We want to offer a radio-controlled hydraulic crawler dozer in 1:14, in metal, for people who move real, damp soil on indoor sites. We build to order, one customer at a time, about 50 a year. The full-size machine measures 3.0 m over the tracks, 4.0 m across the blade, 3.2 m to the cab roof and 3.2 m from sprocket to idler, with a 203 mm track pitch; stay within 3 % of scale. It has a blade that lifts, angles and tilts, with survey masts on it, and a three-shank ripper.

It has to push 100 N, carry 2 kg of soil on the blade and take 100 N on one ripper shank. I want at least 60 mm/s, the middle of the blade's edge 70 mm up and 40 mm down, 20° of angle and 6° of tilt each way, and the ripper 35 mm deep. Cylinders and their lines must stand 50 bar. Owners use 11.1 V packs: plan on 60 W average and 0.7 hours, with no tools to change the pack. If the radio drops out, everything stops. Keep it under 15 kg, and inside a case of 600 x 320 x 320 mm with the masts on. Owners live far away, so they must be able to tension a track and replace worn edges with hand tools.

We sell at about €8,500, so materials and outside work should stay under €3,000, and one-off tooling under €3,000 in all. We have lathes, mills, a press, welding, soldering, a paint booth and small printers. Nearby there are laser cutters, press brakes, foundries, moulders, print bureaus, gear cutters, spring winders, platers and the usual hobby and bearing suppliers.

# The design

**Weight does the pushing**

I start with the 100 N push. If grousers in damp soil grip at 0.8 of the weight, I need 100 / 0.8 = 125 N, or 12.7 kg. The limit is 15 kg, so I aim at 13. That settles the main material: hull, track frames, push frame and blade are steel, laser-cut, bent and welded. Aluminium would save weight that I would have to put back as ballast. Sheet steel also needs no tooling, which suits 50 machines and a €3,000 tooling limit.

Scale gives 214 mm over the tracks (I take 216), a 286 mm blade, 229 mm between sprocket and idler and a 14.5 mm pitch. Shoes 54 mm wide leave 108 mm between the tracks. The blade's push frame must pass there too. Arms outside the tracks would stand in the way of the blade's end, which swings back 143 x sin 25° = 60 mm. So the hull is 78 mm wide, which leaves 15 mm a side. The 10 mm arms run in that gap, 1.5 mm from the hull and 3.5 mm from the shoes.

**Turning the drive through a corner**

Inside, the hull is 74 mm wide. A 32 mm planetary gearmotor of 1.6 N·m is 88 mm long, so it cannot lie across. Two lie lengthwise, side by side, each driving its sprocket through a 15:30 bevel pair. I rate a sprocket at 3 N·m after losses. Its pitch radius is 29.15 mm, so each track pulls 103 N: one track can deliver the whole push in a turn.

The pinion's teeth see 1.6 N·m / 6.4 mm = 250 N, too much to hang on a gearmotor's shaft. Each pinion therefore runs in two bearings of its own in a 20 mm aluminium plate, and the motor's D-shaft gives only torque. The 8 mm output shaft has two shielded bearings 26 mm apart and a lip seal outside them. In a stall at twice the rated torque, the pinion bearing next to the teeth would see about 900 N, slightly above the usual static rating for its size, and even a short stall could dent its races. So the drive controllers are set to limit each motor to 3.5 A, 1.4 times its rated 2.5 A, which holds that bearing to about 630 N. The sprocket then gets 1.4 x 3 = 4.2 N·m at most, and the cross pin through the bevel wheel carries 4200 / 8 = 525 N on each of two faces, against a rating of 4.38 kN for both.

**Eighty-eight shoes**

A machine takes 88 shoes, or 4,400 a year. Built up from links and plates, each would be several pieces to cut and join. I put plate, grouser, rails and bush into one investment casting. Only the pin holes are drilled and reamed, and hardened 2.5 mm dowels join the shoes. This is where the tooling money goes: one pattern.

In reverse the taut upper run loads the idler with 2 x 103 = 206 N. The recoil spring, 23 N/mm and compressed by 10 mm, holds 230 N, so the idler stays put at rated torque. A stop nut keeps that force off the chain. The owner loosens two M4 bolts, slides the spring's abutment and clamps it again. The 8.5 mm forward adjustment takes up 17 mm of chain, more than a pitch, so a worn chain can lose a link.

**Cylinders in short spaces**

The pump gives 2 MPa. An 8 mm bore with a 3 mm rod then pushes 100 N and pulls 86 N. The two lift cylinders need 79 mm of stroke but close to 24 mm between pins, which no cylinder pinned at its base can do. They hang in trunnions near their rod ends, on the radiator guard. Their lever about the frame's pivots stays between 116 and 124 mm, so the worst torque is 2 x 86 x 0.9 x 0.116 = 18 N·m. Soil takes 2 x 9.81 x 0.21 = 4 N·m, and blade and frame about as much again.

The angle cylinders use the same bore, rod diameter, head, gland and piston, which cuts setups and spares. Tilt works on a 65 mm arm and gets a 10 mm bore. The ripper cylinder works only 18 mm out on its links and gets 14 mm. Tubes are brass, so caps, heads and pipes can be silver-soldered before any seal goes in. Rods are ground stainless.

The blade turns on an 8 mm kingpin. With the edge at its lowest, push and weight bend it by about 8 N·m: 8000 / 49 = 160 MPa. The frame's pivot screws fare worse. A 100 N push on a blade corner puts about 210 N on one; at 5.4 mm from its seat that is 420 MPa in the M4 neck if the shoulder gives no help. Mild steel would yield there, and would leave the kingpin little margin, so both are toughened 42CrMo4. We turn the screws ourselves, because stock shoulder screws have threads too long for these plates.

Cutting edge, end bits and shanks are 450 HB wear steel. The edges come off with M2 screws, the shanks with a pin and clip.

**What lies under the bodywork**

Pump and filter sit on the lid of a 110 mL tank, so both come off when the tank is washed out. The valve block, its four servos, the receiver and the pack ride on one aluminium tray over the motors. There is room for a 5 Ah pack of 134 x 42 x 30 mm; the deck's hangers end just above its strap. Pump, valves, servos, radio and controllers are bought: developing them for 50 machines would break the cost target.

Blade hoses leave through grommets in the hull's sides, pass behind steel guards and follow the push arms under covers. Lift hoses loop from the guard's cap. Motor leads drop through a grommet in the tray.

Body and cab are sheet steel on four magnets. The owner lifts them off, opens a strap and unplugs the pack. The roof, cowl and guard cap are sintered nylon, since their tapered shapes would otherwise need moulds or long milling. Lamps, seat and driver are printed in resin.

**Putting it together**

Welded units are reamed, tapped and painted first. Final drives and the motor plate are built at the press, with each bearing pushed by the ring, or both rings, being fitted, so that no force crosses the balls. The bevel wheels go onto their shafts from inside the hull before the motor plate drops in. Tank and tray follow, then push frame, blade and ripper, then sprockets and track frames. Chains, hood, body and masts come last.

**Check against the brief**

- Scale: met. 216, 286 and 229 mm, a 14.5 mm pitch, and 226 mm to the roof shell, all within 1.2 % where 3 % is allowed; lamps and aerials stand higher.
- Push 100 N: the drives have twice that; grip gives 102 N at 0.8. To be tested in soil. If the tracks slip, ballast up to 15 kg gives 118 N.
- 2 kg of soil: met, 18 N·m against about 8.
- Ripper, 100 N on a shank: at full depth this raises 1.8 MPa behind a shut valve, which is rated for 5 and holds. Driving down against it uses nearly all the pump gives after seal friction. To be tested.
- Speed: met, 24 rpm x 181 mm = 72 mm/s at 11.1 V, against 60.
- Blade: met, about 78 mm up, 50 down, 25° and 7°; asked were 70, 40, 20° and 6°.
- Ripper depth: met, 40 mm for the 35 wanted.
- Damp soil: not shown. Lip seals guard the final drives, but rollers and track pins run open to grit; their wear and rust are to be tested before release.
- 50 bar: hoop stress is 20 MPa in the lift tubes and 35 in the ripper's, while brass softened by soldering yields at about 120; valves and hoses are rated for it. Soldered joints are to be pressure-tested.
- Run time: met at 60 W. A pack stopped at 20 % needs 60 x 0.7 / (0.8 x 11.1) = 4.7 Ah; 4 Ah would give only 0.59 h. The 5 Ah pack gives 0.8 x 5 x 11.1 / 60 = 0.74 h. Only 0.8 x 5 x 11.1 / 0.7 - 60 = 3 W is left for the brakes named below, so the run time is to be checked again with them.
- Pack change, track tension and edges: met, the pack without tools, the track with a 7 mm spanner and the edges with a hex key.
- Radio loss: drives stop and valves centre; to be tested. The pump's channel centres too, which can leave the pump turning, so its failsafe must be set to off. With no brakes, only friction in the gearing holds the machine on a slope, and 13 kg rolling down can hurt someone: a miss. Before release each track's motor needs a brake that grips without current, and loss of the signal must cut that current; the brake's torque, room and draw on the pack are to be worked out.
- Mass: met, about 13 kg of the 15 allowed; the brakes must fit into the rest. Case: met, 450 mm long with the blade square, 286 wide, 284 over the masts, in 600 x 320 x 320.
- Cost and tooling: not costed. Shared cylinder pieces, flat steel and a single casting pattern serve them. Suppliers' quotes must be added up against €3,000 for each before the first order is taken.

I accept some weak spots. The track frames are rigid, so the machine rocks over bumps. A full push on a blade corner makes about 14 N·m: the shut valves hold it at 3.6 MPa, but the angle cylinders cannot swing the blade against it. The brakes named for release are not in the model yet; that gap I don't accept, and it stays open.

design.py (build123d, millimetres) builds the pieces and their assembly, and ends with product, the parts list, where each made piece names the folder of its shop programs. Its other words: bodies: what moves as one, the first standing still; joins: how the copies of a body hold; joints: a tree, each at 0 in the pose drawn; stops: copies that meet at the end of a range; loops: pins that close a linkage; couples: gears, screws, belts and cables; springs: their two ends; cables: drawn only; order: each copy with the way it comes from, and how far; show: about six seconds of the product at work; digs: goes into the ground; yearly: how many are made in a year; spec: the ratings, loads, sizes and flows of such a product; drives: what moves each axis; tools: tool points with their payload. Part 1 of 5:

FILE: design.py
"""Radio-controlled hydraulic crawler dozer, 1:14, with a six-way blade and a three-shank ripper."""

import cmath
import functools
import math
from collections import namedtuple

from build123d import *


# x runs forward from the sprockets, y to the left, z up from the grouser tips.
SIDES = (-1, 1)  # right, left
PLAY, SIDE_PLAY, WELD_GAP = 0.2, 0.4, 0.2  # a side, beside turned pieces and between bent or welded ones; root gap of a seam
TIGHT = 0.02  # a dowel's hole is reamed so much under size
COARSE = {1.6: 0.35, 2: 0.4, 2.5: 0.45, 3: 0.5, 4: 0.7, 5: 0.8, 6: 1.0, 8: 1.25}  # thread pitches
CLEAR = {2: 2.4, 3: 3.4, 4: 4.5}  # clearance holes

# Tracks
TRACK_Y, PITCH, SHOES = 81, 14.5, 44
SHOE_W, SHOE_T, GROUSER, SHOE_GAP, MUD_HOLE = 54, 1.5, 4, 0.6, 2.2
RAIL_UP, RAIL_DOWN = 3.2, 3.6  # from the pins to the running face and to the shoe plate
RAIL_IN, RAIL_MID, RAIL_OUT = 3.6, 5.7, 8  # half widths of the chain
LINK_BEND, SEATED_BEND = (-45, 13), (-2.5, 30)  # how far a link folds toward the wheels and away: on its neighbour, and on the sprocket
BUSH_D, TRACK_PIN, TRACK_BORE, RAIL_WINDOW = 4.2, 2.5, 2.6, 2.4
PIN_Z = RAIL_DOWN + SHOE_T + GROUSER
CHAIN_START, FIRST_PIN, RAIL_PLAY = 24, 27, 0.15  # where the chain leaves the ground; its rearmost pin there
AXLE_Z, TEETH, SPROCKET_TIP, SPROCKET_T, TOOTH_GAP, TOOTH_FLARE = 45, 25, 31, 6, 4.5, 20
SPROCKET_R = PITCH / 2 / math.sin(2 * math.pi / TEETH)  # the bushes lie in every second gap
IDLER_X, IDLER_R, RECOIL = 229, 23, 5.5
TAKE_UP, SLACK_OFF = 8.5, 2  # the idler is set forward by over half a pitch, so that a worn chain can lose a link, and back to close the chain
IDLER_PIN_R = math.hypot(IDLER_R + RAIL_UP + RAIL_PLAY, PITCH / 2)
IDLER_Z = round(PIN_Z + IDLER_PIN_R, 1)
ROLLER_R, ROLLER_XS = 8, [35.5 + 22.8 * k for k in range(8)]
ROLLER_Z = PIN_Z + RAIL_UP + ROLLER_R + RAIL_PLAY
CARRIER_R, CARRIER_XS, CARRIER_Z, CARRIER_L = 7, (73.5, 140.5), 73, 16
SPANS = (CARRIER_XS[0], CARRIER_XS[1] - CARRIER_XS[0], IDLER_X - CARRIER_XS[1])  # of the upper run
AXLE_D, BUSH_OD, BUSH_L = 4, 8, 8

# Track frames
FRAME_W, FRAME_T, FRAME_TOP, FRAME_LOW, BEARER_T, BEARER_TOP = 36, 2, 61, 26, 3, 31
FRAME_IN = FRAME_W / 2 - FRAME_T
ROLLER_L = 2 * (FRAME_IN - BEARER_T - PLAY)
YOKE_W, YOKE_BACK, YOKE_H = 2 * (FRAME_IN - SIDE_PLAY), 33, 10
IDLER_L = YOKE_W - 2 * (FRAME_T + SIDE_PLAY)
# 23 N/mm: 229 N fitted, more than the 206 N that rated torque puts on the idler in reverse, and 355 N on its stop
SPRING_L, SPRING_FREE, SPRING_D, SPRING_WIRE, SPRING_COILS, SEAT_T = 56, 66, 13, 2.5, 15, 4
ABUTMENT_X = IDLER_X - YOKE_BACK - SEAT_T - SPRING_L
ABUTMENT_T, ABUTMENT_W, ABUTMENT_L, CLAMP_XS, TENSION_ROD_L, SLEEVE_D, SLEEVE_WALL = 4, 24, 48, (102, 120), 90, 7, 1.4
LEDGE, LEDGE_XS, RIB_XS = 2, (28, 249), [(ROLLER_XS[k] + ROLLER_XS[k + 1]) / 2 for k in (0, 1, 3, 4, 5, 6)]
STUB_X, STUB_Z, STUB_D, STUB_SPIGOT, STUB_PCD, STUB_FLANGE, CAP_PCD, FLANGE_SCREWS = 49, 47, 16, 10, 24, 3, 11.5, 6
BAR_X, BAR_Z, BAR_T, BAR_SCREW_Y, BAR_FLOOR_Y, LUG_T = 162, 34.5, 8, 46, 20, 4  # cross bar
BLOCK_BOLTS = [(x, z) for x in (-4.5, 4.5) for z in (-4, 4)]

# Hull
HULL_Y, WALL, REAR_T, BELLY, HULL_REAR, HULL_FRONT = 39, 2, 3, 26, -24, 260
HULL_IN, FLOOR = HULL_Y - WALL, BELLY + WALL
DECK_Z, DECK_T, SILL_Z, GUARD_LOW, GUARD_TOP, GUARD_REAR, GUARD_LEAN = 107, 1.5, 110, 72, 152, 211, 4.5
NOSE = ((244, BELLY), (HULL_FRONT, 50))
DECK_SCREW, HANGER_REACH, HOOD_SCREW_XS, HOOD_SCREW_Z, HOOD_PACKING = (55, 100), 35, (134, 190), 104, 1.2
MAGNET_XS, MAGNET_Y, MAGNET_D, MAGNET_T = (12, 104), 45, 8, 3
HOSE_PORT, REAR_PORT, CAP_PORT, CAP_SCREW, PORT_D, LEAD_PORT_D = (123, 81), (-12, 94), (223, 24), (220, 148), 14, 6
HOSE_GUARD_XS, HOSE_GUARD_ZS, HOSE_GUARD_Y, HOSE_GUARD_T = (110, 158), (74, 86), 52.5, 1.5

# Track drives
MOTOR_D, MOTOR_L, MOTOR_X, MOTOR_Y, MOTOR_PCD, MOTOR_SHAFT, MOTOR_FLAT, MOTOR_PLATE_T = 32, 88, 40, 18.5, 26, 6, 2.5, 20
MOTOR_PLATE_W, MOTOR_BOSS, PINION_HUB, PINION_BEARING_D, PINION_SPACER = 70, 16, 10, 19, 7.5  # 6800
PINION_SEAT, PINION_SHOULDER = PINION_BEARING_D - 0.01, MOTOR_X - MOTOR_PLATE_T
PINION_TEETH, WHEEL_TEETH, BEVEL_FACE = 15, 30, 5  # module 1
SHAFT_D, SHAFT_COLLAR, SHAFT_IN, CROSS_PIN_Y = 8, 10, 24, 32.5
SEAL_LEAD = 0.5  # a chamfer leads the seal's lip onto the collar
KEY_Y, KEY_L, KEY_W, KEY_DEPTH = 79, 8, 2, 1.2  # DIN 6885
BEARING_D, BEARING_W, OUTER_BEARING_Y, SEAL_W = 16, 5, 63, 4  # 688
SHAFT_SEAT, HOUSING_SEAT = SHAFT_D + 0.005, BEARING_D - 0.01  # k5, N7
HOUSING_END, HOUSING_SPIGOT, HOUSING_PCD, HOUSING_FLANGE = 72.5, 20, 31, 4
HUB_Y, COVER_FACE, COVER_PCD, COVER_BOLTS = 73, 7.5, 31, 16
PLATE_SCREWS = [(x, y) for x in (-6, 6) for y in (-31, 31)]  # from the plate's middle
PINION_END = PINION_SHOULDER + 2 * BEARING_W + PINION_SPACER

# Push frame and swivel
PIVOT_X, PIVOT_Z, ARM_Y, ARM_T = 150, 66, 45.5, 10
CROSS_X, CROSS_LOW, CROSS_T, POST_Y, POST_T = 274, 38, 20, 53.7, 5
CROSS_TOP = CROSS_LOW + CROSS_T
KING_X, KING_D, SWIVEL_R, SWIVEL_TOP = 311, 8, 8, 84
SWIVEL_T, SWIVEL_ARM_Z, HOSE_COVER_L, HOSE_COVER_T = 4, 69.3, 48, 0.6
TILT_Z, KEEPER = 30, (20, 77.5)
BLADE_ANGLE = -9
LIFT_RANGE, ANGLE_RANGE, TILT_RANGE, RIPPER_RANGE = (-15.5, 21.5), 25, 7, (-90.4, 8.5)

# Blade; x counts from the kingpin
BLADE_W, FACE_T, BLADE_T, BLADE_TOP, END_T = 286, 2, 1.5, 94, 2
FACE_R, FACE_CENTRE, FACE_FOOT, FACE_FLAT = 120, (148, 56), 17, 14  # radius, centre, angle and length of the flat foot
MOUNT_X, MOUNT_T = SWIVEL_R + SWIVEL_T + PLAY, 6
BACK_X = MOUNT_X + MOUNT_T
EDGE_T, EDGE_H, EDGE_SET, EDGE_BEVEL, EDGE_LAND, BIT_W, EDGE_BOLT = 2, 18, 3, 30, 0.4, 46, 5
EDGE_W = BLADE_W - 2 * BIT_W
EDGE_BOLT_YS, BIT_BOLT_YS = [24 * (k - 3.5) for k in range(8)], (-15, 0, 15)
SPILL_X, SPILL_H, SPILL_LEAN, SHELF_Z = 24, 20, 20, 107
MASTS = ((16, 14, SHELF_Z, 157), (24, 96, BLADE_TOP, 104))  # x, y and z of the post's foot; length of the mast
MAST_D, MAST_POST, MAST_OFFSET, CLAMP_H, CLAMP_RISE = 4, 24, 6, 19, (13, 5)

# Cylinders
# The tilt and ripper cylinders work on short arms, and so have larger bores
BORE = {"Lift": 8, "Angle": 8, "Tilt": 10, "Ripper": 14}
ROD_D = {"Lift": 3, "Angle": 3, "Tilt": 3, "Ripper": 4}
TUBE_WALL, PISTON_L, PISTON_NOSE, CAP_T, WORKING_MPA = 1, 5, 2.5, 2, 2
TUBE_D = {kind: bore + 2 * TUBE_WALL for kind, bore in BORE.items()}
HEAD_D = {kind: d + 2 * TUBE_WALL for kind, d in TUBE_D.items()}
HEAD_GRIP, GLAND_THREAD, GLAND_RELIEF, GLAND_FLANGE, GLAND_PITCH, SPANNER_HOLE, GUIDE_RIM, GUIDE_L = 4, 2.8, 1, 1.2, 0.5, 1.2, 2, 0.8
HEAD_PORT, HEAD_ROOM = HEAD_GRIP + 1.4, HEAD_GRIP + PISTON_NOSE
HEAD_L, GLAND_L = HEAD_ROOM + GLAND_THREAD + GLAND_RELIEF, GLAND_THREAD + GLAND_RELIEF + GLAND_FLANGE
CORD, GROOVE_DEPTH, GROOVE_W, GROOVE_Z = 1.5, 1.25, 1.9, 2.5  # the O-rings on rods and pistons are squeezed by a sixth
Eye = namedtuple("Eye", "thick radius length pin")
EYE, RIPPER_EYE, EYE_PLAY = Eye(5, 4, 6, 4), Eye(6, 5, 7, 5), 0.1
EYES = {"Lift": EYE, "Angle": EYE, "Tilt": EYE, "Ripper": RIPPER_EYE}
PORT_Z, PORT_BORE, BOSS_D, BOSS_L, BOSS_SOCKET = 3, 2.05, 4, 2.6, 2
PIPE_D, PIPE_WALL, PIPE_R, PIPE_OUT, PIPE_L, SLEEVE_L = 2, 0.4, 3, 5.8, 7, 3.5
LIFT_PIPE_L, LIFT_PIPE_OUT, PIPE_CLIP_ZS, PIPE_CLIP_T = 78, 2, (-38, -70), 2
STROKE = {"Lift": 78.8, "Angle": 40.7, "Tilt": 15.9, "Ripper": 27.2}
CLOSED = {"Lift": 24, "Angle": 69.5, "Tilt": 45, "Ripper": 58.7}  # pin to pin
TRUNNION, LIFT_EYE, LIFT_Y, LIFT_OVERHANG = (246, 144.5), (283, 85), 51, 18
ANGLE_BASE_X, ANGLE_EYE = 223, (2, 48)
TILT_BASE_Y, TILT_EYE_Y, TILT_CYLINDER_Z = 10, -43, 95
COLLAR_D, COLLAR_L, FORK_T, FORK_Y, CROSS_SHAFT_D, CROSS_SHAFT_END = 13, 10, 3, 40.2, 6, 5

# Ripper
RIPPER_X, RIPPER_Z, RIPPER_RISE, LINK_L, LINK_ANGLE, LINK_T, LEVER = -32, 51, 27, 52, 47, 5, 18
CHEEK_Y, RIPPER_TOP = 24, (-43, 124.5)
BEAM_X, BEAM_Z, BEAM_D, SHANK_Y, SHANK_PIN, SHANK_PIN_ZS = -84, 87.5, 20, 70, 3, (101.5, 109)
HOLDER_L, HOLDER_W, HOLDER_LOW, HOLDER_H = 20, 10, 77.5, 27.5
BRACKET_SCREWS = [(y, z) for y in (-14, 14) for z in (38, 70)]

# Oil supply and electrics
TRAY_Z, TRAY_T, TRAY_POST, TRAY_SCREW_Y, TRAY_PORT, TRAY_PORT_D = 63, 1.5, (174, 24), 4, (129, 0), 9
TRAY_TOP = TRAY_Z + TRAY_T
TANK_X, TANK_L, TANK_W, TANK_H, TANK_WALL, TANK_BASE_T, LID_T, GASKET_T, GASKET_GAP = 210, 60, 50, 46, 3, 6, 8, 1.2, 1
LID_Z = FLOOR + TANK_BASE_T + TANK_H + GASKET_GAP + LID_T
TANK_SCREWS = [(x, y) for x in (-15, 15) for y in (-30, 30)]
TIE_X, TIE_Y = 25.5, 29.5
TIE_SCREWS = [(a * TIE_X, b * TIE_Y) for a in SIDES for b in SIDES]
PUMP, PUMP_FEET, FILTER, FILLER = (12, -9), ((-9, 18), (-9, -12)), (-16, 15), (20, 11.5)  # on the lid
NECK_D, NECK_BORE, NECK_L, NECK_THREAD, DIPSTICK_L = 10, 4, 68, 7, 105
SUCTION_D, PUMP_SEAT_D = 6, 10.2  # a countersink round the suction pipe squeezes an O-ring 6 x 1.5 by a sixth
VALVE_X, VALVE_YS, VALVE_FEET, SERVO_Z, SERVO_EARS = 152, (-22.5, -7.5, 7.5, 22.5), (-15, 15), 38, (-19.2, 8.6)
BATTERY, BATTERY_AT, STRAP_X, STRAP_W, PAD_T = (134, 42, 30), (49, 13.5), 73, 16, 1
RACK_Y, BOARD_X, BOARD_SIZE, BOARD_HOLES, BOARD_RISE, BOARD_T = -21, 54, (84, 25), (37.5, 8), 8, 1.6
# Plugs on the power board: the place of the plus pin, and how far along y the minus pin lies from it
PLUGS = {"battery": (29, 2.5, -5), "pump": (-5, -2.5, -5), "left drive": (-15, -2.5, -5), "right drive": (-25, -2.5, -5), "switch": (-5, 8, -2), "headlamps": (-15, 8, -2), "roof lamps": (-25, 8, -2)}
# Each valve has port A in the lower row and B in the upper; where it feeds two cylinders, each port has two spigots side by side.
VALVE_ROWS, SPIGOT_D, MAIN_SPIGOT_D, MAIN_PORTS, MAIN_PORT_Z = (14.5, 20.5), 2.2, 3, ((17, -6), (17, 6)), 12
VALVE_PORTS = {name: [y + 7 * (k - (count - 1) / 2) for k in range(count)] for y, (name, count) in zip(VALVE_YS, (("angle", 2), ("lift", 2), ("ripper", 1), ("tilt", 1)))}
SPIGOTS = [(y, z) for ys in VALVE_PORTS.values() for y in ys for z in VALVE_ROWS]

# Hood, body and cab
SKIN = 1
HOOD_REAR, HOOD_SLOPE, HOOD_FLAT, HOOD_RISE = (139, 156), 3, 28, 11
EXHAUST, CLEANER = (61, 12), (36, 0)  # along and across the hood
GRILLE_W, GRILLE_H, MESH, MESH_HOLE = 64, 76, 3.4, 2.4
CAP_TOP, HEADLAMP = 163.5, (244, 25)
RADIATOR_LID, RADIATOR_LID_X, RADIATOR_LID_Z = (23.4, 35, 2.5), 228, CAP_TOP - 0.8
HOOD_HINGE_XS, PILLAR_BOLTS = (12, 60), [(x, z) for x in (11.5, 76) for z in (166, 187, 208)]
BODY_Y, BODY_REAR, BODY_FRONT, BODY_TOP, BODY_KNEE, BODY_BROW, DECK_FRONT = 68, -32, 82, 150.5, 121, -5, 126.5
CAB_Y, CAB_REAR, CAB_PILLAR, CAB_FRONT, SCREEN_Y, CAB_TOP, CAB_FLOOR_T = 47, 7, 79, 128, 22, 219, 2.5
CAB_SCREWS, CAB_PORT = ((16, -30), (16, 30), (112, 0)), (15, -20)
SIDE_WINDOWS = (((20.5, 161), (44, 211)), ((49, 163), (68, 210)))
REAR_WINDOW, SCREEN = ((-33, 163), (33, 211)), ((-17, 173), (17, 214))
DOOR_WINDOW = ((7.5, 214, 2), (47, 214, 2), (48.5, 168), (40, 119, 1), (17, 119), (7.5, 128), (7.5, 151), (16, 154, 1), (16, 165, 1), (10, 166), (7.5, 171))
HINGE_ZS, ROOF_H = (126, 161, 201), 7
ROOF_LAMP, REAR_LAMP_Y, AERIALS = (92, 45, 235.5), 17, ((16, -38, 44), (17, 0, 25))
FUEL_CAP, WIRE_D, BOX_SEAM = (4, -58), 1.8, 5.5
SWITCH = (22, 42)  # up and across the body's rear slope, well above the tracks

UP = (Align.CENTER, Align.CENTER, Align.MIN)
DOWN = (Align.CENTER, Align.CENTER, Align.MAX)


def outline(*corners, mode=Mode.ADD):
    """A polygon in the open sketch; a corner's third number is its radius."""
    with BuildSketch() as shape:
        Polygon(*[c[:2] for c in corners], align=None)
        for c in corners:
            if len(c) > 2:
                fillet(shape.vertices().sort_by_distance((c[0], c[1], 0))[0], c[2])
    add(shape.sketch, mode=mode)


def panel(low, high, r=0, mode=Mode.ADD):
    """A rectangle between two corners in the open sketch."""
    corners = (low, (high[0], low[1]), high, (low[0], high[1]))
    outline(*[(*c, r) if r else c for c in corners], mode=mode)


def rounds(d, *centres, mode=Mode.SUBTRACT):
    """Round holes, or discs, in the open sketch."""
    with Locations(*centres):
        Circle(d / 2, mode=mode)


def mirrored(*half):
    """Corners on one side of the sketch's y axis, completed by their mirror images."""
    return [*half, *[(-c[0], *c[1:]) for c in reversed(half) if c[0]]]


def bent(t, r, *line):
    """Section of a sheet that lies to the left of a line, with inside radius r at each bend."""
    ways = [(Vector(b) - Vector(a)).normalized() for a, b in zip(line, line[1:])]
    near, far = [], []
    for p, a, b in zip(line, ways[:1] + ways, ways + ways[-1:]):
        q = Vector(p) + Vector(-(a + b).Y, (a + b).X) * (t / (1 + a.dot(b)))
        turn = a.cross(b).Z
        radii = ((), ()) if abs(turn) < 1e-6 else ((r + t,), (r,)) if turn > 0 else ((r,), (r + t,))
        near.append((*p, *radii[0]))
        far.append((q.X, q.Y, *radii[1]))
    outline(*near, *reversed(far))


def turned(*profile):
    """Revolves corners (diameter, z) about Z in the open part."""
    with BuildSketch(Plane.XZ) as section:
        outline(*[(c[0] / 2, *c[1:]) for c in profile])
    revolve(section.sketch, Axis.Z)


def both_ends(*half):
    """A turned profile from its middle outward, completed by its mirror image."""
    return [*[(d, -z) for d, z in reversed(half)], *half]


def block(low, high, mode=Mode.ADD):
    """A box between two corners in the open part."""
    with Locations(tuple((a + b) / 2 for a, b in zip(low, high))):
        Box(*(abs(b - a) for a, b in zip(low, high)), mode=mode)


def rod(at, way, d, length, mode=Mode.ADD):
    """A cylinder from a point along a direction in the open part."""
    with Locations(Plane(at, z_dir=way).location):
        Cylinder(d / 2, length, align=UP, mode=mode)


def bore(at, way, d, length):
    rod(at, way, d, length, Mode.SUBTRACT)


def tapped(at, way, d, depth):
    """A blind thread, with the tap drill three pitches deeper and its point."""
    core, drilled = d - COARSE[d], depth + 3 * COARSE[d]
    bore(at, way, d, depth)
    bore(at, way, core, drilled)
    with Locations(Plane(Vector(at) + Vector(way) * drilled, z_dir=way).location):
        Cone(core / 2, 0, 0.3 * core, align=UP, mode=Mode.SUBTRACT)


def countersunk(at, way, d, length):
    """A hole for an ISO 10642 screw."""
    bore(at, way, CLEAR[d], length)
    with Locations(Plane(at, z_dir=way).location):
        Cone(1.12 * d, d / 2, 0.62 * d, align=UP, mode=Mode.SUBTRACT)


def circle_of(d, count, start=0):
    return [polar(d / 2, start + 360 * k / count) for k in range(count)]


def polar(r, degrees, centre=(0, 0)):
    return centre[0] + r * math.cos(math.radians(degrees)), centre[1] + r * math.sin(math.radians(degrees))


def wire(d, r, *points, wall=0):
    """Sweeps a rod or tube through points, with bends of radius r, in the open part."""
    with BuildLine() as path:
        FilletPolyline(*points, radius=r)
    with BuildSketch(Plane(points[0], z_dir=Vector(points[1]) - Vector(points[0]))) as section:
        Circle(d / 2)
        if wall:
            Circle(d / 2 - wall, mode=Mode.SUBTRACT)
    sweep(section.sketch, path.line)


# ---------------------------------------------------------------- standard parts


@functools.cache
def make_screw(kind, d, length):
    head, high = {"cap": ({2: 3.8, 3: 5.5, 4: 7}.get(d), d), "button": (1.9 * d, 0.55 * d), "sunk": (2.24 * d, 0), "set": (d, 0)}[kind]
    tip = [(d, 0.12 * d - length), (0.76 * d, -length), (0, -length)]
    top = {"cap": [(0.92 * head, high), (head, 0.9 * high), (head, 0), (d, 0)], "button": [(0.77 * d, high), (0.9 * head, 0.4 * high), (head, 0.15 * high), (head, 0), (d, 0)],
           "sunk": [(head, 0), (d, -0.62 * d)], "set": [(d, 0)]}[kind]
    with BuildPart() as screw:
        turned((0, high), *top, *tip)
        with BuildSketch(Plane.XY.offset(high)):
            RegularPolygon((0.4 if kind == "cap" else 0.28) * d, 6, major_radius=False)
        extrude(amount=-0.5 * d, mode=Mode.SUBTRACT)
    return screw.part


@functools.cache
def make_model_bolt(length):
    """M1.6 with the model maker's small head."""
    with BuildPart() as bolt:
        with BuildSketch():
            RegularPolygon(1.1, 6, major_radius=False)
        extrude(amount=1)
        Cylinder(0.8, length, align=DOWN)
    return bolt.part


def make_dog_screw():
    """ISO 4028 M3 x 5; its point is a pivot."""
    with BuildPart() as screw:
        turned((0, 0), (3, 0), (3, -3.2), (2.4, -3.5), (2, -3.5), (2, -5), (0, -5))
        with BuildSketch():
            RegularPolygon(0.75, 6, major_radius=False)
        extrude(amount=-1.5, mode=Mode.SUBTRACT)
    return screw.part


@functools.cache
def make_dowel(d, length):
    with BuildPart() as pin:
        turned((0, 0), (0.8 * d, 0), (d, 0.1 * d), (d, length - 0.1 * d), (0.8 * d, length), (0, length))
    return pin.part


@functools.cache
def make_ring(inner, outer, length):
    """Bushes, washers, seals, bearing rings and sawn tubes."""
    with BuildPart() as ring:
        Cylinder(outer / 2, length, align=UP)
        Hole(inner / 2)
    return ring.part


@functools.cache
def make_hexagon(d, flats, length):
    """Nuts and tapped standoffs."""
    with BuildPart() as nut:
        with BuildSketch():
            RegularPolygon(flats / 2, 6, major_radius=False)
            Circle(d / 2, mode=Mode.SUBTRACT)
        extrude(amount=length)
    return nut.part


def make_spring_pin(d, length, wall):
    with BuildPart() as pin:
        Cylinder(d / 2, length, align=DOWN)
        chamfer(pin.edges().filter_by(GeomType.CIRCLE), wall, wall / 2)
        Hole(d / 2 - wall)
        block((-0.15, -d, -length), (0.15, 0, 0), Mode.SUBTRACT)
    return pin.part


def make_insert():
    with BuildPart() as insert:
        turned((2, 0), (3, 0), (3, -4), (2, -4))
    return insert.part


def make_threaded_rod():
    with BuildPart() as stud:
        turned((0, 0), (4, 0), (4, 0.5 - TENSION_ROD_L), (3.1, -TENSION_ROD_L), (0, -TENSION_ROD_L))
    return stud.part


def make_hexagon_bolt(d, flats, high, length):
    with BuildPart() as bolt:
        with BuildSketch():
            RegularPolygon(flats / 2, 6, major_radius=False)
        extrude(amount=high)
        turned((0, 0), (d, 0), (d, 0.12 * d - length), (0.76 * d, -length), (0, -length))
    return bolt.part


def make_bolt_head():
    with BuildPart() as head:
        with BuildSketch():
            RegularPolygon(0.9, 6, major_radius=False)
        extrude(amount=0.8)
    return head.part


def make_magnet():
    with BuildPart() as magnet:
        Cylinder(MAGNET_D / 2, MAGNET_T, align=UP)
        chamfer(magnet.edges().filter_by(GeomType.CIRCLE), 0.15)
    return magnet.part


def make_flanged_bush():
    with BuildPart() as bush:
        turned((6.04, 1), (12, 1), (12, 0), (8.04, 0), (8.04, -3), (6.04, -3))
    return bush.part


def make_clevis_pin(size, groove):
    d = size - 0.04
    with BuildPart() as pin:
        turned((0, 1), (1.5 * size, 1), (1.5 * size, 0), (d, 0), (d, -10.3), (groove, -10.3), (groove, -10.95), (d, -10.95), (d, -11.7), (d - 0.56, -12), (0, -12))
    return pin.part


def make_clip(groove, outside):
    r = groove / 2
    with BuildPart() as clip:
        with BuildSketch():
            Circle(outside / 2)
            Circle(r, mode=Mode.SUBTRACT)
            outline((0, 0.84 * r), (0.75 * r, 0.84 * r), (4, r), (4, -r), (0.75 * r, -0.84 * r), (0, -0.84 * r), mode=Mode.SUBTRACT)
        extrude(amount=0.6)
    return clip.part


def make_o_ring(inner):
    with BuildPart() as ring:
        Torus((inner + CORD) / 2, CORD / 2)
    return ring.part


def make_led():
    with BuildPart() as led:
        turned((0, 0), (3.8, 0), (3.8, 1), (3, 1), (3, 5.2, 1.4), (0, 5.2))
        block((-1.5, -0.25, -4), (1.5, 0.25, 0))
    return led.part


def make_key():
    with BuildPart() as key:
        with BuildSketch():
            SlotOverall(KEY_L, KEY_W)
        extrude(amount=2)
    return key.part


# ---------------------------------------------------------------- pivot screws

# The shoulder's diameter, the head's diameter and height, its socket and that one's depth, the thread, its relief and its length
SHOULDER = {"light": (4, 7, 3, 2.5, 1.6, 3, 1, 4), "heavy": (6, 10, 4.5, 3, 2.5, 4, 1.2, 5.2), "low head": (6, 8, 2.5, 3, 2, 4, 1.2, 5)}
PIVOTS = {"Carrier axle": ("light", CARRIER_L + PLAY), "Pivot screw": ("heavy", ARM_T + 2 * SIDE_PLAY), "Tilt pin": ("heavy", SWIVEL_T + 2 * PLAY), "Keeper screw": ("light", SWIVEL_T + 2 * PLAY),
          "Eye screw": ("light", EYE.thick + 2 * SIDE_PLAY), "Link screw": ("low head", LINK_T + 2 * SIDE_PLAY)}
LINK_PIVOT, LINK_THREAD = SHOULDER["low head"][0], SHOULDER["low head"][5]


@functools.cache
def make_pivot_screw(name):
    """The shoulder bears on z = 0. Stock shoulder screws have threads too long for these thin plates."""
    kind, grip = PIVOTS[name]
    d, head, high, socket, sunk, size, relief, deep = SHOULDER[kind]
    neck, top = size - 1.4 * COARSE[size], grip + high
    with BuildPart() as screw:
        turned((0, -deep), (neck, -deep), (size, (size - neck) / 2 - deep), (size, -relief), (neck, -relief), (neck, 0), (d - 0.04, 0), (d - 0.04, grip), (head, grip), (head, top - 0.3), (head - 0.6, top), (0, top))
        bore((0, 0, top), (0, 0, -1), socket + 0.05, sunk + 0.5)  # the broach's pilot, with room for its chips
        with BuildSketch(Plane.XY.offset(top)):
            RegularPolygon(socket / 2, 6, major_radius=False)
        extrude(amount=-sunk, mode=Mode.SUBTRACT)
    return screw.part


# ---------------------------------------------------------------- tracks


def chain_pins(first, sag, lifts):
    """Pin centres from one on the ground at x = first, forward and round; the upper run hangs by sag and rises by lifts over the carrier rollers."""
    tops = [(x, CARRIER_Z + CARRIER_R + RAIL_UP + lift) for x, lift in zip(CARRIER_XS, lifts)]
    leave = 360 - math.degrees(math.atan2(AXLE_Z - PIN_Z, CHAIN_START) + math.acos(SPROCKET_R / math.hypot(CHAIN_START, AXLE_Z - PIN_Z)))
    path = [(first, PIN_Z)] + [polar(IDLER_PIN_R, a, (IDLER_X, PIN_Z + IDLER_PIN_R)) for a in range(-90, 89)]
    for end in (tops[1], tops[0], polar(SPROCKET_R, 92, (0, AXLE_Z))):
        (x0, z0), (x1, z1) = path[-1], end
        path += [(x0 + (x1 - x0) * k / 20, z0 + (z1 - z0) * k / 20 - sag * (x1 - x0) ** 2 * k * (20 - k) / 400) for k in range(1, 21)]
    path += [polar(SPROCKET_R, a, (0, AXLE_Z)) for a in range(93, int(leave))] + [(CHAIN_START, PIN_Z), (IDLER_X, PIN_Z)]
    path = [complex(*point) for point in path]  # x + iz
    pins = path[:1]
    for a, b in zip(path, path[1:]):
        way = (b - a) / abs(b - a)
        while len(pins) <= SHOES and abs(b - pins[-1]) >= PITCH:
            last = (pins[-1] - a) / way
            pins.append(a + way * (last.real + math.sqrt(PITCH**2 - last.imag**2)))
    return pins


def rail_gap(pins, x):
    """From the carrier roller at x to the nearest link's rail."""
    centres = [(complex(x, CARRIER_Z) - a) * PITCH / (b - a) for a, b in zip(pins, pins[1:])]  # as each link sees it
    return min(abs(centre - min(max(centre.real, 0), PITCH)) for centre in centres) - CARRIER_R - RAIL_UP


def closed_chain(travel=0):
    """The 44 pins after the chain has run so far: it lies on both carrier rollers and sags until its last pin meets its first."""
    passed = math.ceil(travel / PITCH)
    first, slack, lifts = FIRST_PIN + passed * PITCH - travel, 0.5, (1, 1)
    for _ in range(20):
        pins = chain_pins(first, math.sqrt(6 * slack / sum(span**3 for span in SPANS)), lifts)
        slack += pins[-1].real - first
        lifts = [lift + RAIL_PLAY - rail_gap(pins, x) for lift, x in zip(lifts, CARRIER_XS)]
    return [pins[(k - passed) % SHOES] for k in range(SHOES)]


def headings(pins):
    """Each link's turn about y."""
    return [-math.degrees(cmath.phase(b - a)) for a, b in zip(pins, pins[1:] + pins[:1])]


def make_track_shoe():
    """Shoe, rails and bush in one casting; the bush is at the origin, the eyes a pitch along x."""
    under, gap = -RAIL_DOWN - SHOE_T, 0.15
    with BuildPart() as shoe:
        with BuildSketch(Plane.XZ):  # plate and grouser
            outline((SHOE_GAP, -RAIL_DOWN), (SHOE_GAP, under), (2.7, under, 0.5), (3.3, -PIN_Z), (4.6, -PIN_Z), (5.2, under, 0.5), (PITCH - SHOE_GAP, under), (PITCH - SHOE_GAP, -RAIL_DOWN))
        extrude(amount=SHOE_W / 2, both=True)
        block((0, -RAIL_IN, under), (MUD_HOLE, RAIL_IN, 0), Mode.SUBTRACT)
        for s in SIDES:
            for centre, x0, x1, y0, y1 in ((0, SHOE_GAP, 5, RAIL_IN, RAIL_MID - gap), (PITCH, 9, PITCH - SHOE_GAP, RAIL_MID + gap, RAIL_OUT)):
                rod((centre, s * y0, 0), (0, s, 0), 2 * RAIL_UP, y1 - y0)
                block((x0, s * y0, -RAIL_DOWN), (x1, s * y1, 0))
                block((min(centre, x0), s * y0, 0), (max(centre, x1), s * y1, RAIL_UP))
            block((4.2, s * RAIL_IN, -RAIL_DOWN), (PITCH - 4.2, s * RAIL_OUT, RAIL_UP))
        rod((0, -RAIL_IN, 0), (0, 1, 0), BUSH_D, 2 * RAIL_IN)
        with BuildSketch(Plane.XY.offset(under)):  # bolt heads
            with Locations((9.5, 0)), GridLocations(4.4, 11.5, 2, 2):
                RegularPolygon(1.1, 6)
        extrude(amount=-0.8)
        for x, d in ((0, TRACK_BORE), (PITCH / 2, RAIL_WINDOW), (PITCH, TRACK_PIN - TIGHT)):
            bore((x, -RAIL_OUT, 0), (0, 1, 0), d, 2 * RAIL_OUT)
    return shoe.part


def tooth_gap():
    """Corners of the sprocket's gap on the x axis, open to the outside."""
    root = SPROCKET_R - TOOTH_GAP / 2 / math.sin(math.radians(TOOTH_FLARE))
    return polar(14, -TOOTH_FLARE, (root, 0)), (root, 0, TOOTH_GAP / 2), polar(14, TOOTH_FLARE, (root, 0))


def make_sprocket():
    hub, half = HUB_Y - TRACK_Y, SPROCKET_T / 2
    with BuildPart() as sprocket:
        turned((SHAFT_D, hub), (19.4, hub), (20, hub + 0.3), (20, -half), (2 * SPROCKET_TIP, -half), (2 * SPROCKET_TIP, half), (SHAFT_D, half))
        with BuildSketch() as gap:
            outline(*tooth_gap())
            Circle(SPROCKET_TIP + 0.1, mode=Mode.INTERSECT)
        tooth = extrude(amount=half, both=True, mode=Mode.PRIVATE)
        with PolarLocations(0, TEETH):
            add(tooth, mode=Mode.SUBTRACT)
        block((0, -KEY_W / 2, hub), (SHAFT_D / 2 + 1, KEY_W / 2, half), Mode.SUBTRACT)  # keyway
    return sprocket.part


def make_hub_cover():
    with BuildPart() as cover:
        turned((CLEAR[3], 0), (48, 0), (48, 0.8), (37, 4.5), (37, COVER_FACE - 0.5), (36, COVER_FACE), (24, COVER_FACE), (18, COVER_FACE + 1.5), (6, COVER_FACE + 1.5), (6, 5), (CLEAR[3], 5))
        for x, y in circle_of(COVER_PCD, COVER_BOLTS):
            tapped((x, y, COVER_FACE), (0, 0, -1), 1.6, 3.6)
    return cover.part


def make_idler():
    with BuildPart() as idler:
        turned(*both_ends((2 * IDLER_R + 1.8, RAIL_IN - 0.4), (2 * IDLER_R, RAIL_IN - 0.4), (2 * IDLER_R, RAIL_OUT - 0.4), (2 * IDLER_R - 0.8, RAIL_OUT), (40, RAIL_OUT), (38, RAIL_OUT + 1), (16, RAIL_OUT + 1), (11, IDLER_L / 2), (BUSH_OD, IDLER_L / 2)))
    return idler.part


def make_roller(double):
    """A bottom roller; the double-flanged kind also guides between the rails."""
    tread, flange, waist = 2 * ROLLER_R, 2 * ROLLER_R + 3, RAIL_IN - 0.4
    middle = [(12, 1.5), (tread + 1.6, 1.5), (tread + 1.6, waist), (tread, waist)] if double else [(12, waist + 0.3), (tread, waist + 0.3)]
    with BuildPart() as roller:
        turned(*both_ends(*middle, (tread, RAIL_OUT + 0.3), (flange, RAIL_OUT + 0.3), (flange, 10), (10, ROLLER_L / 2), (BUSH_OD, ROLLER_L / 2)))
    return roller.part


def make_carrier_roller():
    with BuildPart() as roller:
        turned(*both_ends((2 * CARRIER_R + 1.6, RAIL_IN - 0.4), (2 * CARRIER_R, RAIL_IN - 0.4), (2 * CARRIER_R, CARRIER_L / 2 - 0.5), (2 * CARRIER_R - 1, CARRIER_L / 2), (BUSH_OD, CARRIER_L / 2)))
    return roller.part


def make_track_frame():
    with BuildPart() as frame:
        with BuildSketch(Plane.YZ):
            bent(FRAME_T, FRAME_T, (FRAME_W / 2, FRAME_LOW), (FRAME_W / 2, FRAME_TOP), (-FRAME_W / 2, FRAME_TOP), (-FRAME_W / 2, FRAME_LOW))
        extrude(amount=HULL_FRONT)
        with BuildSketch(Plane.XZ):
            outline((26.5, FRAME_LOW), (249, FRAME_LOW), (251, 33), (243, 33), (243, 44, 1), (223, 44), (220, 52, 1), (211, 53), (206, 56), (206, FRAME_TOP), (38, FRAME_TOP), (38, 56), (34, 46))
            with Locations((IDLER_X + (TAKE_UP - RECOIL) / 2, IDLER_Z)):
                SlotOverall(RECOIL + TAKE_UP + AXLE_D + 1, AXLE_D + 0.3, mode=Mode.SUBTRACT)
            rounds(STUB_D + 0.1, (STUB_X, STUB_Z))
        extrude(amount=FRAME_W, both=True, mode=Mode.INTERSECT)
        with BuildSketch(Plane.XY.offset(FRAME_TOP)):  # the abutment's bolts, where a spanner lies flat under the chain
            with Locations(*[(x + (TAKE_UP - SLACK_OFF) / 2, 0) for x in CLAMP_XS]):
                SlotCenterToCenter(TAKE_UP + SLACK_OFF, CLEAR[4])
        extrude(amount=-FRAME_T, mode=Mode.SUBTRACT)
    return frame.part


def make_roller_bearer():
    with BuildPart() as bearer:
        with BuildSketch():
            panel((ROLLER_XS[0] - 7, FRAME_LOW - 1), (ROLLER_XS[-1] + 12, BEARER_TOP))
            for x in ROLLER_XS:
                outline((x - 6.5, FRAME_LOW), (x - 3.5, ROLLER_Z - 4, 3), (x + 3.5, ROLLER_Z - 4, 3), (x + 6.5, FRAME_LOW))
            rounds(AXLE_D - TIGHT, *[(x, ROLLER_Z) for x in ROLLER_XS])
        extrude(amount=BEARER_T / 2, both=True)
    return bearer.part


def make_roller_guard(first, count, behind, ahead):
    """A skirt under the frame's outer wall, with a window at each roller."""
    xs = ROLLER_XS[first : first + count]
    with BuildPart() as guard:
        with BuildSketch():
            outline((xs[0] - behind, FRAME_LOW), (xs[0] - behind + 1.5, 14, 1), (xs[-1] + ahead - 1.5, 14, 1), (xs[-1] + ahead, FRAME_LOW))
            for x in xs:
                outline((x - 6, FRAME_LOW), (x - 5, 20, 1), (x + 5, 20, 1), (x + 6, FRAME_LOW), mode=Mode.SUBTRACT)
        extrude(amount=FRAME_T / 2, both=True)
    return guard.part


def make_rear_roller_guard():
    return make_roller_guard(0, 2, 12.5, 16)


def make_middle_roller_guard():
    return make_roller_guard(4, 3, 14.5, 16)


def make_idler_guard():
    with BuildPart() as guard:
        with BuildSketch():
            outline((202.5, FRAME_LOW), (204.5, 14.5, 1), (238, 14.5, 14), (249, FRAME_LOW))
        extrude(amount=FRAME_T / 2, both=True)
    return guard.part


def make_sprocket_guard():
    with BuildPart() as guard:
        with BuildSketch():
            outline((37, 48, 1), (27, 46, 1), (23, 33, 8), (12, 19, 1), (17, 16, 1), (28, 28), (37, 42, 2))
        extrude(amount=0.75, both=True)
    return guard.part


def make_wear_plate():
    with BuildPart() as plate:
        with BuildSketch():
            panel((202, 28), (216, 49), 1)
        extrude(amount=0.75, both=True)
    return plate.part


def make_carrier_bracket():
    with BuildPart() as bracket:
        with BuildSketch():
            outline((-8, FRAME_TOP - CARRIER_Z), (8, FRAME_TOP - CARRIER_Z), (3.5, 4.5, 3), (-3.5, 4.5, 3))
            rounds(3, (0, 0))
        extrude(amount=2, both=True)
    return bracket.part


def make_frame_ledge():
    with BuildPart() as ledge:
        Box(LEDGE, LEDGE, LEDGE_XS[1] - LEDGE_XS[0], align=UP)
    return ledge.part


def make_guard_rib():
    """x runs outward from the roller guard."""
    with BuildPart() as rib:
        with BuildSketch():
            outline((0, 14.5), (1, 14.5), (LEDGE, FRAME_LOW), (0, FRAME_LOW))
        extrude(amount=SKIN / 2, both=True)
    return rib.part


def make_cap_foot():
    with BuildPart() as foot:
        with BuildSketch():
            outline(*mirrored((10, -12, 1), (8.5, -6.5)))
            rounds(19.6, (0, 0))
        extrude(amount=0.75, both=True)
    return foot.part


def make_spring_abutment():
    """Slides under the frame's top with spring and idler to set the track's sag, and is clamped there by two bolts."""
    top = FRAME_TOP - FRAME_T
    with BuildPart() as abutment:
        with BuildSketch(Plane.XZ):
            bent(ABUTMENT_T, ABUTMENT_T, (ABUTMENT_X, BEARER_TOP - 0.5), (ABUTMENT_X, top), (ABUTMENT_X - ABUTMENT_L, top))
        extrude(amount=ABUTMENT_W / 2, both=True)
        bore((ABUTMENT_X, 0, IDLER_Z), (-1, 0, 0), CLEAR[4], ABUTMENT_T)
        for x in CLAMP_XS:
            bore((x, 0, top), (0, 0, -1), 4, ABUTMENT_T)
    return abutment.part


def make_spring_seat():
    """Locks the rod to the yoke, and leads the spring's force out to the yoke's arms."""
    with BuildPart() as seat:
        with BuildSketch():
            RectangleRounded(ABUTMENT_W, YOKE_H + 1, 1)
            rounds(4, (0, 0))
        extrude(amount=SEAT_T)
    return seat.part


def make_stop_sleeve():
    """Guides the spring, and ends the recoil before the coils close."""
    return make_ring(SLEEVE_D - 2 * SLEEVE_WALL, SLEEVE_D, SPRING_L - RECOIL)


def make_frame_lug():
    with BuildPart() as lug:
        with BuildSketch():
            outline(*mirrored((11, TRACK_Y - FRAME_W / 2 - BAR_SCREW_Y), (6, -5, 2)))
            rounds(4, (0, 0))
        extrude(amount=LUG_T)
    return lug.part


def make_idler_yoke():
    with BuildPart() as yoke:
        with BuildSketch():
            bent(FRAME_T, FRAME_T, (6, YOKE_W / 2), (-YOKE_BACK, YOKE_W / 2), (-YOKE_BACK, -YOKE_W / 2), (6, -YOKE_W / 2))
        extrude(amount=YOKE_H / 2, both=True)
        bore((0, -YOKE_W, 0), (0, 1, 0), AXLE_D - TIGHT, 2 * YOKE_W)
        bore((-YOKE_BACK, 0, 0), (1, 0, 0), CLEAR[4], FRAME_T)
    return yoke.part


def make_recoil_spring():
    return make_ring(SPRING_D - 2 * SPRING_WIRE, SPRING_D, SPRING_L)


def make_idler_block():
    with BuildPart() as plate:
        with BuildSketch():
            outline((-7.5, -7.5, 1), (14, -7.5, 1), (14, 7.5, 1), (12, 7.5), (12, 10.5, 1), (7, 10.5, 1), (7, 8.5), (-1, 8.5), (-1, 12.5, 1), (-7.5, 12.5, 1))
            rounds(AXLE_D - TIGHT, (0, 0))
            rounds(1.6, *BLOCK_BOLTS)
        extrude(amount=1.5, both=True)
    return plate.part


def make_block_cover():
    """Shuts in the idler's axle."""
    with BuildPart() as cover:
        with BuildSketch():
            RectangleRounded(14, 13, 1)
            rounds(1.8, *BLOCK_BOLTS)
        extrude(amount=SKIN)
    return cover.part


def make_stub_shaft():
    """Carries a track frame; z counts from the hull's side."""
    seat, end = TRACK_Y - FRAME_W / 2 - HULL_Y, TRACK_Y + FRAME_W / 2 - HULL_Y
    with BuildPart() as shaft:
        turned((0, -WALL), (STUB_SPIGOT - 0.6, -WALL), (STUB_SPIGOT - 0.04, 0.3 - WALL), (STUB_SPIGOT - 0.04, 0), (30, 0), (30, STUB_FLANGE), (18, STUB_FLANGE), (18, seat),
               (STUB_D, seat), (STUB_D, end - 0.5), (STUB_D - 1, end), (0, end))
        for x, y in circle_of(STUB_PCD, FLANGE_SCREWS):
            bore((x, y, 0), (0, 0, 1), CLEAR[2], STUB_FLANGE)
        for x, y in circle_of(CAP_PCD, 6):
            tapped((x, y, end), (0, 0, -1), 1.6, 3.6)
    return shaft.part


def make_stub_cap():
    with BuildPart() as cap:
        turned((0, 0), (19, 0), (19, 1.5), (18, 2), (8, 2), (7, 3), (0, 3))
        for x, y in circle_of(CAP_PCD, 6):
            bore((x, y, 0), (0, 0, 1), 1.8, 3)
    return cap.part


def make_cross_bar():
    with BuildPart() as bar:
        with BuildSketch():
            RectangleRounded(14, 2 * BAR_SCREW_Y + 11, 3)
            rounds(CLEAR[4], (0, -BAR_SCREW_Y), (0, BAR_SCREW_Y))
            rounds(3, (0, -BAR_FLOOR_Y), (0, BAR_FLOOR_Y))
        extrude(amount=BAR_T)
    return bar.part


# ---------------------------------------------------------------- hull and track drives


def make_hull_tub():
    (heel_x, _), (_, toe_z) = NOSE
    with BuildPart() as tub:
        with BuildSketch(Plane.YZ.offset(HULL_REAR)):
            bent(WALL, WALL, (-HULL_Y, SILL_Z), (-HULL_Y, BELLY), (HULL_Y, BELLY), (HULL_Y, SILL_Z))
        extrude(amount=HULL_FRONT - HULL_REAR)
        with BuildSketch(Plane.XZ):
            outline((HULL_REAR + 1, BELLY), (heel_x, BELLY), (heel_x, BELLY + 5), (HULL_FRONT, toe_z), (HULL_FRONT, GUARD_LOW), (200, GUARD_LOW), (204, SILL_Z), (DECK_FRONT + 0.5, SILL_Z),
                    (DECK_FRONT + 0.5, DECK_Z - DECK_T), (HULL_REAR + 1, DECK_Z - DECK_T))
            rounds(HOUSING_SPIGOT, (0, AXLE_Z))
            rounds(STUB_SPIGOT, (STUB_X, STUB_Z))
            rounds(2, *[(x, AXLE_Z + z) for x, z in circle_of(HOUSING_PCD, FLANGE_SCREWS)], *[(STUB_X + x, STUB_Z + z) for x, z in circle_of(STUB_PCD, FLANGE_SCREWS)])
            rounds(CLEAR[2], *[(x, HOOD_SCREW_Z) for x in HOOD_SCREW_XS])
            rounds(2, DECK_SCREW)
            rounds(10.1, (PIVOT_X, PIVOT_Z))
            rounds(PORT_D, HOSE_PORT)
            panel((BAR_X - 7.2, BAR_Z - 0.2), (BAR_X + 7.2, BAR_Z + BAR_T + 0.2), 0.5, Mode.SUBTRACT)
        extrude(amount=HULL_Y, both=True, mode=Mode.INTERSECT)
        with BuildSketch(Plane.XY.offset(BELLY)):
            rounds(CLEAR[3], *[(BAR_X, s * BAR_FLOOR_Y) for s in SIDES], *[(TRAY_POST[0], s * TRAY_POST[1]) for s in SIDES], *[(TANK_X + x, y) for x, y in TANK_SCREWS], mode=Mode.ADD)
            rounds(CLEAR[3], *[(MOTOR_X - MOTOR_PLATE_T / 2 + x, y) for x, y in PLATE_SCREWS], mode=Mode.ADD)
        extrude(amount=WALL, mode=Mode.SUBTRACT)
    return tub.part


def make_rear_wall():
    with BuildPart() as wall:
        with BuildSketch():
            outline(*mirrored((HULL_IN - 2.5, FLOOR), (HULL_IN, FLOOR + 2.5), (HULL_IN, DECK_Z - DECK_T)))
            rounds(3, *BRACKET_SCREWS)
            rounds(PORT_D, REAR_PORT)
        extrude(amount=REAR_T)
    return wall.part


def make_nose_plate():
    (heel_x, _), (_, toe_z) = NOSE
    with BuildPart() as nose:
        with BuildSketch(Plane.XZ):
            bent(WALL, WALL, (heel_x - 1.5, FLOOR), (HULL_FRONT, toe_z + 1), (HULL_FRONT, GUARD_LOW - WELD_GAP))
        extrude(amount=HULL_IN, both=True)
        with BuildSketch(Plane((heel_x - 1.5, 0, FLOOR), x_dir=(0, 1, 0), z_dir=(toe_z + 1 - FLOOR, 0, heel_x - 1.5 - HULL_FRONT))):
            for s in SIDES:  # clears the tub's bends
                outline((s * (HULL_IN - 3), 0), (s * HULL_IN, 0), (s * HULL_IN, 4))
        extrude(amount=WALL + 1, both=True, mode=Mode.SUBTRACT)
    return nose.part


GUARD_FACE = Plane((HULL_FRONT, 0, GUARD_LOW), x_dir=(0, 1, 0), z_dir=(math.cos(math.radians(GUARD_LEAN)), 0, math.sin(math.radians(GUARD_LEAN))))


def make_radiator_guard():
    with BuildPart() as guard:
        with BuildSketch(Plane(GUARD_FACE.origin, x_dir=GUARD_FACE.z_dir, z_dir=GUARD_FACE.y_dir)):
            bent(WALL, WALL, (-70, -HULL_Y), (0, -HULL_Y), (0, HULL_Y), (-70, HULL_Y))
        extrude(amount=100, both=True)
        with BuildSketch(Plane.XZ):
            outline((200, GUARD_LOW), (HULL_FRONT + 1, GUARD_LOW), (HULL_FRONT + 1, GUARD_TOP), (GUARD_REAR, GUARD_TOP), (204, SILL_Z))
            rounds(8, TRUNNION)
        extrude(amount=HULL_Y, both=True, mode=Mode.INTERSECT)
        with BuildSketch(GUARD_FACE):
            panel((3 - GRILLE_W / 2, 6), (GRILLE_W / 2 - 3, GRILLE_H - 12), 2)
        extrude(amount=-WALL, mode=Mode.SUBTRACT)
        for s in SIDES:  # the cap's screws
            countersunk((CAP_SCREW[0], s * HULL_Y, CAP_SCREW[1]), (0, -s, 0), 2, WALL)
    return guard.part


def make_pivot_boss():
    """Silver-soldered into the hull's side."""
    face = ARM_Y - ARM_T / 2 - HULL_Y - SIDE_PLAY
    with BuildPart() as boss:
        turned((4, -6), (9.4, -6), (10, -5.7), (10, 0), (16, 0), (16, face), (4, face))
    return boss.part

def make_hose_guard():
    """Stands between the blade's hoses and the track, until the push arm's cover takes them over."""
    rear, front = HOSE_GUARD_XS
    with BuildPart() as guard:
        with BuildSketch():
            bent(HOSE_GUARD_T, HOSE_GUARD_T, (front, HOSE_GUARD_Y), (rear, HOSE_GUARD_Y), (rear, HULL_Y))
        extrude(amount=(HOSE_GUARD_ZS[1] - HOSE_GUARD_ZS[0]) / 2, both=True)
    return guard.part


def make_magnet_ledge():
    """y runs outward from the magnet's middle."""
    with BuildPart() as ledge:
        with BuildSketch():
            outline(*mirrored((6, HULL_Y - MAGNET_Y), (6, 5, 2)))
        extrude(amount=-WALL)
    return ledge.part


def make_drive_housing():
    """z counts from the hull's side."""
    end, seat = HOUSING_END - HULL_Y, OUTER_BEARING_Y - HULL_Y
    with BuildPart() as housing:
        turned((HOUSING_SEAT, -WALL), (HOUSING_SPIGOT - 0.6, -WALL), (HOUSING_SPIGOT - 0.04, 0.3 - WALL), (HOUSING_SPIGOT - 0.04, 0), (38, 0), (38, HOUSING_FLANGE), (24, HOUSING_FLANGE), (24, end - 0.5), (23, end),
               (HOUSING_SEAT, end), (HOUSING_SEAT, seat), (14, seat), (14, BEARING_W - WALL), (HOUSING_SEAT, BEARING_W - WALL))
        for x, y in circle_of(HOUSING_PCD, FLANGE_SCREWS):
            bore((x, y, 0), (0, 0, 1), CLEAR[2], HOUSING_FLANGE)
    return housing.part


def make_output_shaft():
    """z counts from the machine's middle."""
    d, collar, end = SHAFT_D - 0.01, OUTER_BEARING_Y + BEARING_W, TRACK_Y + SPROCKET_T / 2 - PLAY
    with BuildPart() as shaft:
        turned((0, SHAFT_IN), (d - 1, SHAFT_IN), (d, SHAFT_IN + 0.5), (d, HULL_IN - 1), (SHAFT_SEAT, HULL_IN), (SHAFT_SEAT, collar), (SHAFT_COLLAR, collar),
               (SHAFT_COLLAR, HUB_Y - SEAL_LEAD), (SHAFT_COLLAR - SEAL_LEAD, HUB_Y), (d, HUB_Y), (d, end - 0.3), (d - 0.6, end), (0, end))
        bore((-SHAFT_D, 0, CROSS_PIN_Y), (1, 0, 0), 2.5, 2 * SHAFT_D)
        tapped((0, 0, end), (0, 0, -1), 3, 6)
        with BuildSketch(Plane.YZ.offset(SHAFT_D / 2)):
            with Locations((0, KEY_Y)):
                SlotOverall(KEY_L, KEY_W, rotation=90)
        extrude(amount=-KEY_DEPTH, mode=Mode.SUBTRACT)
    return shaft.part


def bevel_teeth(teeth, mate, hub_d, hub_end):
    """A straight bevel gear of module 1 in the open part, its cone's apex at the origin and its hub toward +z."""
    cone, reach = math.atan2(teeth, mate), math.hypot(teeth, mate) / 2
    toe, pitch_r = 1 - BEVEL_FACE / reach, teeth / 2 / math.cos(cone)
    spot = lambda h, k=1.0: (k * (teeth + 2 * h * math.cos(cone)), k * (mate / 2 - h * math.sin(cone)))
    turned((0, spot(-1.6, toe)[1]), spot(-1.6, toe), spot(0.9, toe), spot(0.9), spot(-2), (hub_d, spot(-2)[1]), (hub_d, hub_end), (0, hub_end))
    involute = lambda a: math.tan(a) - a
    flank = []
    for h in (-1.25, -0.4, 0, 0.5, 1.2):
        pressure = math.acos(min(1, pitch_r * math.cos(math.radians(20)) / (pitch_r + h)))
        flank.append((h, (pitch_r + h) * ((math.pi / 4 + 0.07) / pitch_r + involute(pressure) - involute(math.radians(20)))))
    sections = [Face(Wire.make_polygon([(spot(h, k)[0] / 2, s * w * k, spot(h, k)[1]) for s in SIDES for h, w in flank[::s]])) for k in (toe - 0.05, 1.05)]
    gap = loft(sections, ruled=True, mode=Mode.PRIVATE)
    with PolarLocations(0, teeth):
        add(gap, mode=Mode.SUBTRACT)


def make_bevel_wheel():
    end = HULL_IN - MOTOR_Y
    with BuildPart() as wheel:
        bevel_teeth(WHEEL_TEETH, PINION_TEETH, 16, end - 1)
        rod((0, 0, end - 1), (0, 0, 1), 10.5, 1)
        Hole(SHAFT_D / 2)
        bore((-8, 0, CROSS_PIN_Y - MOTOR_Y), (1, 0, 0), 2.5, 16)
    return wheel.part


def make_bevel_pinion():
    """Its long hub runs in two bearings of its own; the motor's shaft floats in the D-bore and gives only torque."""
    with BuildPart() as pinion:
        bevel_teeth(PINION_TEETH, WHEEL_TEETH, 12, PINION_SHOULDER)
        rod((0, 0, PINION_SHOULDER), (0, 0, 1), PINION_HUB + 0.01, PINION_END - PINION_SHOULDER)  # m5
        with BuildSketch():
            Circle(MOTOR_SHAFT / 2 + 0.02)
            panel((MOTOR_FLAT + 0.02, -3), (4, 3), mode=Mode.SUBTRACT)
        extrude(amount=PINION_END, mode=Mode.SUBTRACT)
        bore((0, 0, MOTOR_X - 6.5), (0, 0, 1), MOTOR_SHAFT + 0.04, 6.5)
    return pinion.part


def make_bearing_spacer(length):
    """Lies against a pinion bearing's outer ring; the short one also centres the motor's boss."""
    return make_ring(MOTOR_BOSS + 0.1, PINION_BEARING_D - 0.1, length)


def make_gearmotor():
    with BuildPart() as motor:
        turned((MOTOR_SHAFT + 0.1, -6), (MOTOR_SHAFT + 0.1, 2), (MOTOR_BOSS, 2), (MOTOR_BOSS, 0), (MOTOR_D, 0), (MOTOR_D, -40), (30, -40), (30, -MOTOR_L, 1), (10, -MOTOR_L), (10, -MOTOR_L - 2), (0, -MOTOR_L - 2), (0, -6))
        for x, y in circle_of(MOTOR_PCD, 4, 45):
            bore((x, y, 0), (0, 0, -1), 3, 6)
        for s in SIDES:  # terminals
            block((-1.4, s * 10.5, -MOTOR_L - 5), (1.4, s * 11, -MOTOR_L))
    return motor.part


def make_gearmotor_shaft():
    with BuildPart() as shaft:
        rod((0, 0, -5.95), (0, 0, 1), MOTOR_SHAFT, 25)
        block((MOTOR_FLAT, -3, 6), (4, 3, 20), Mode.SUBTRACT)
    return shaft.part
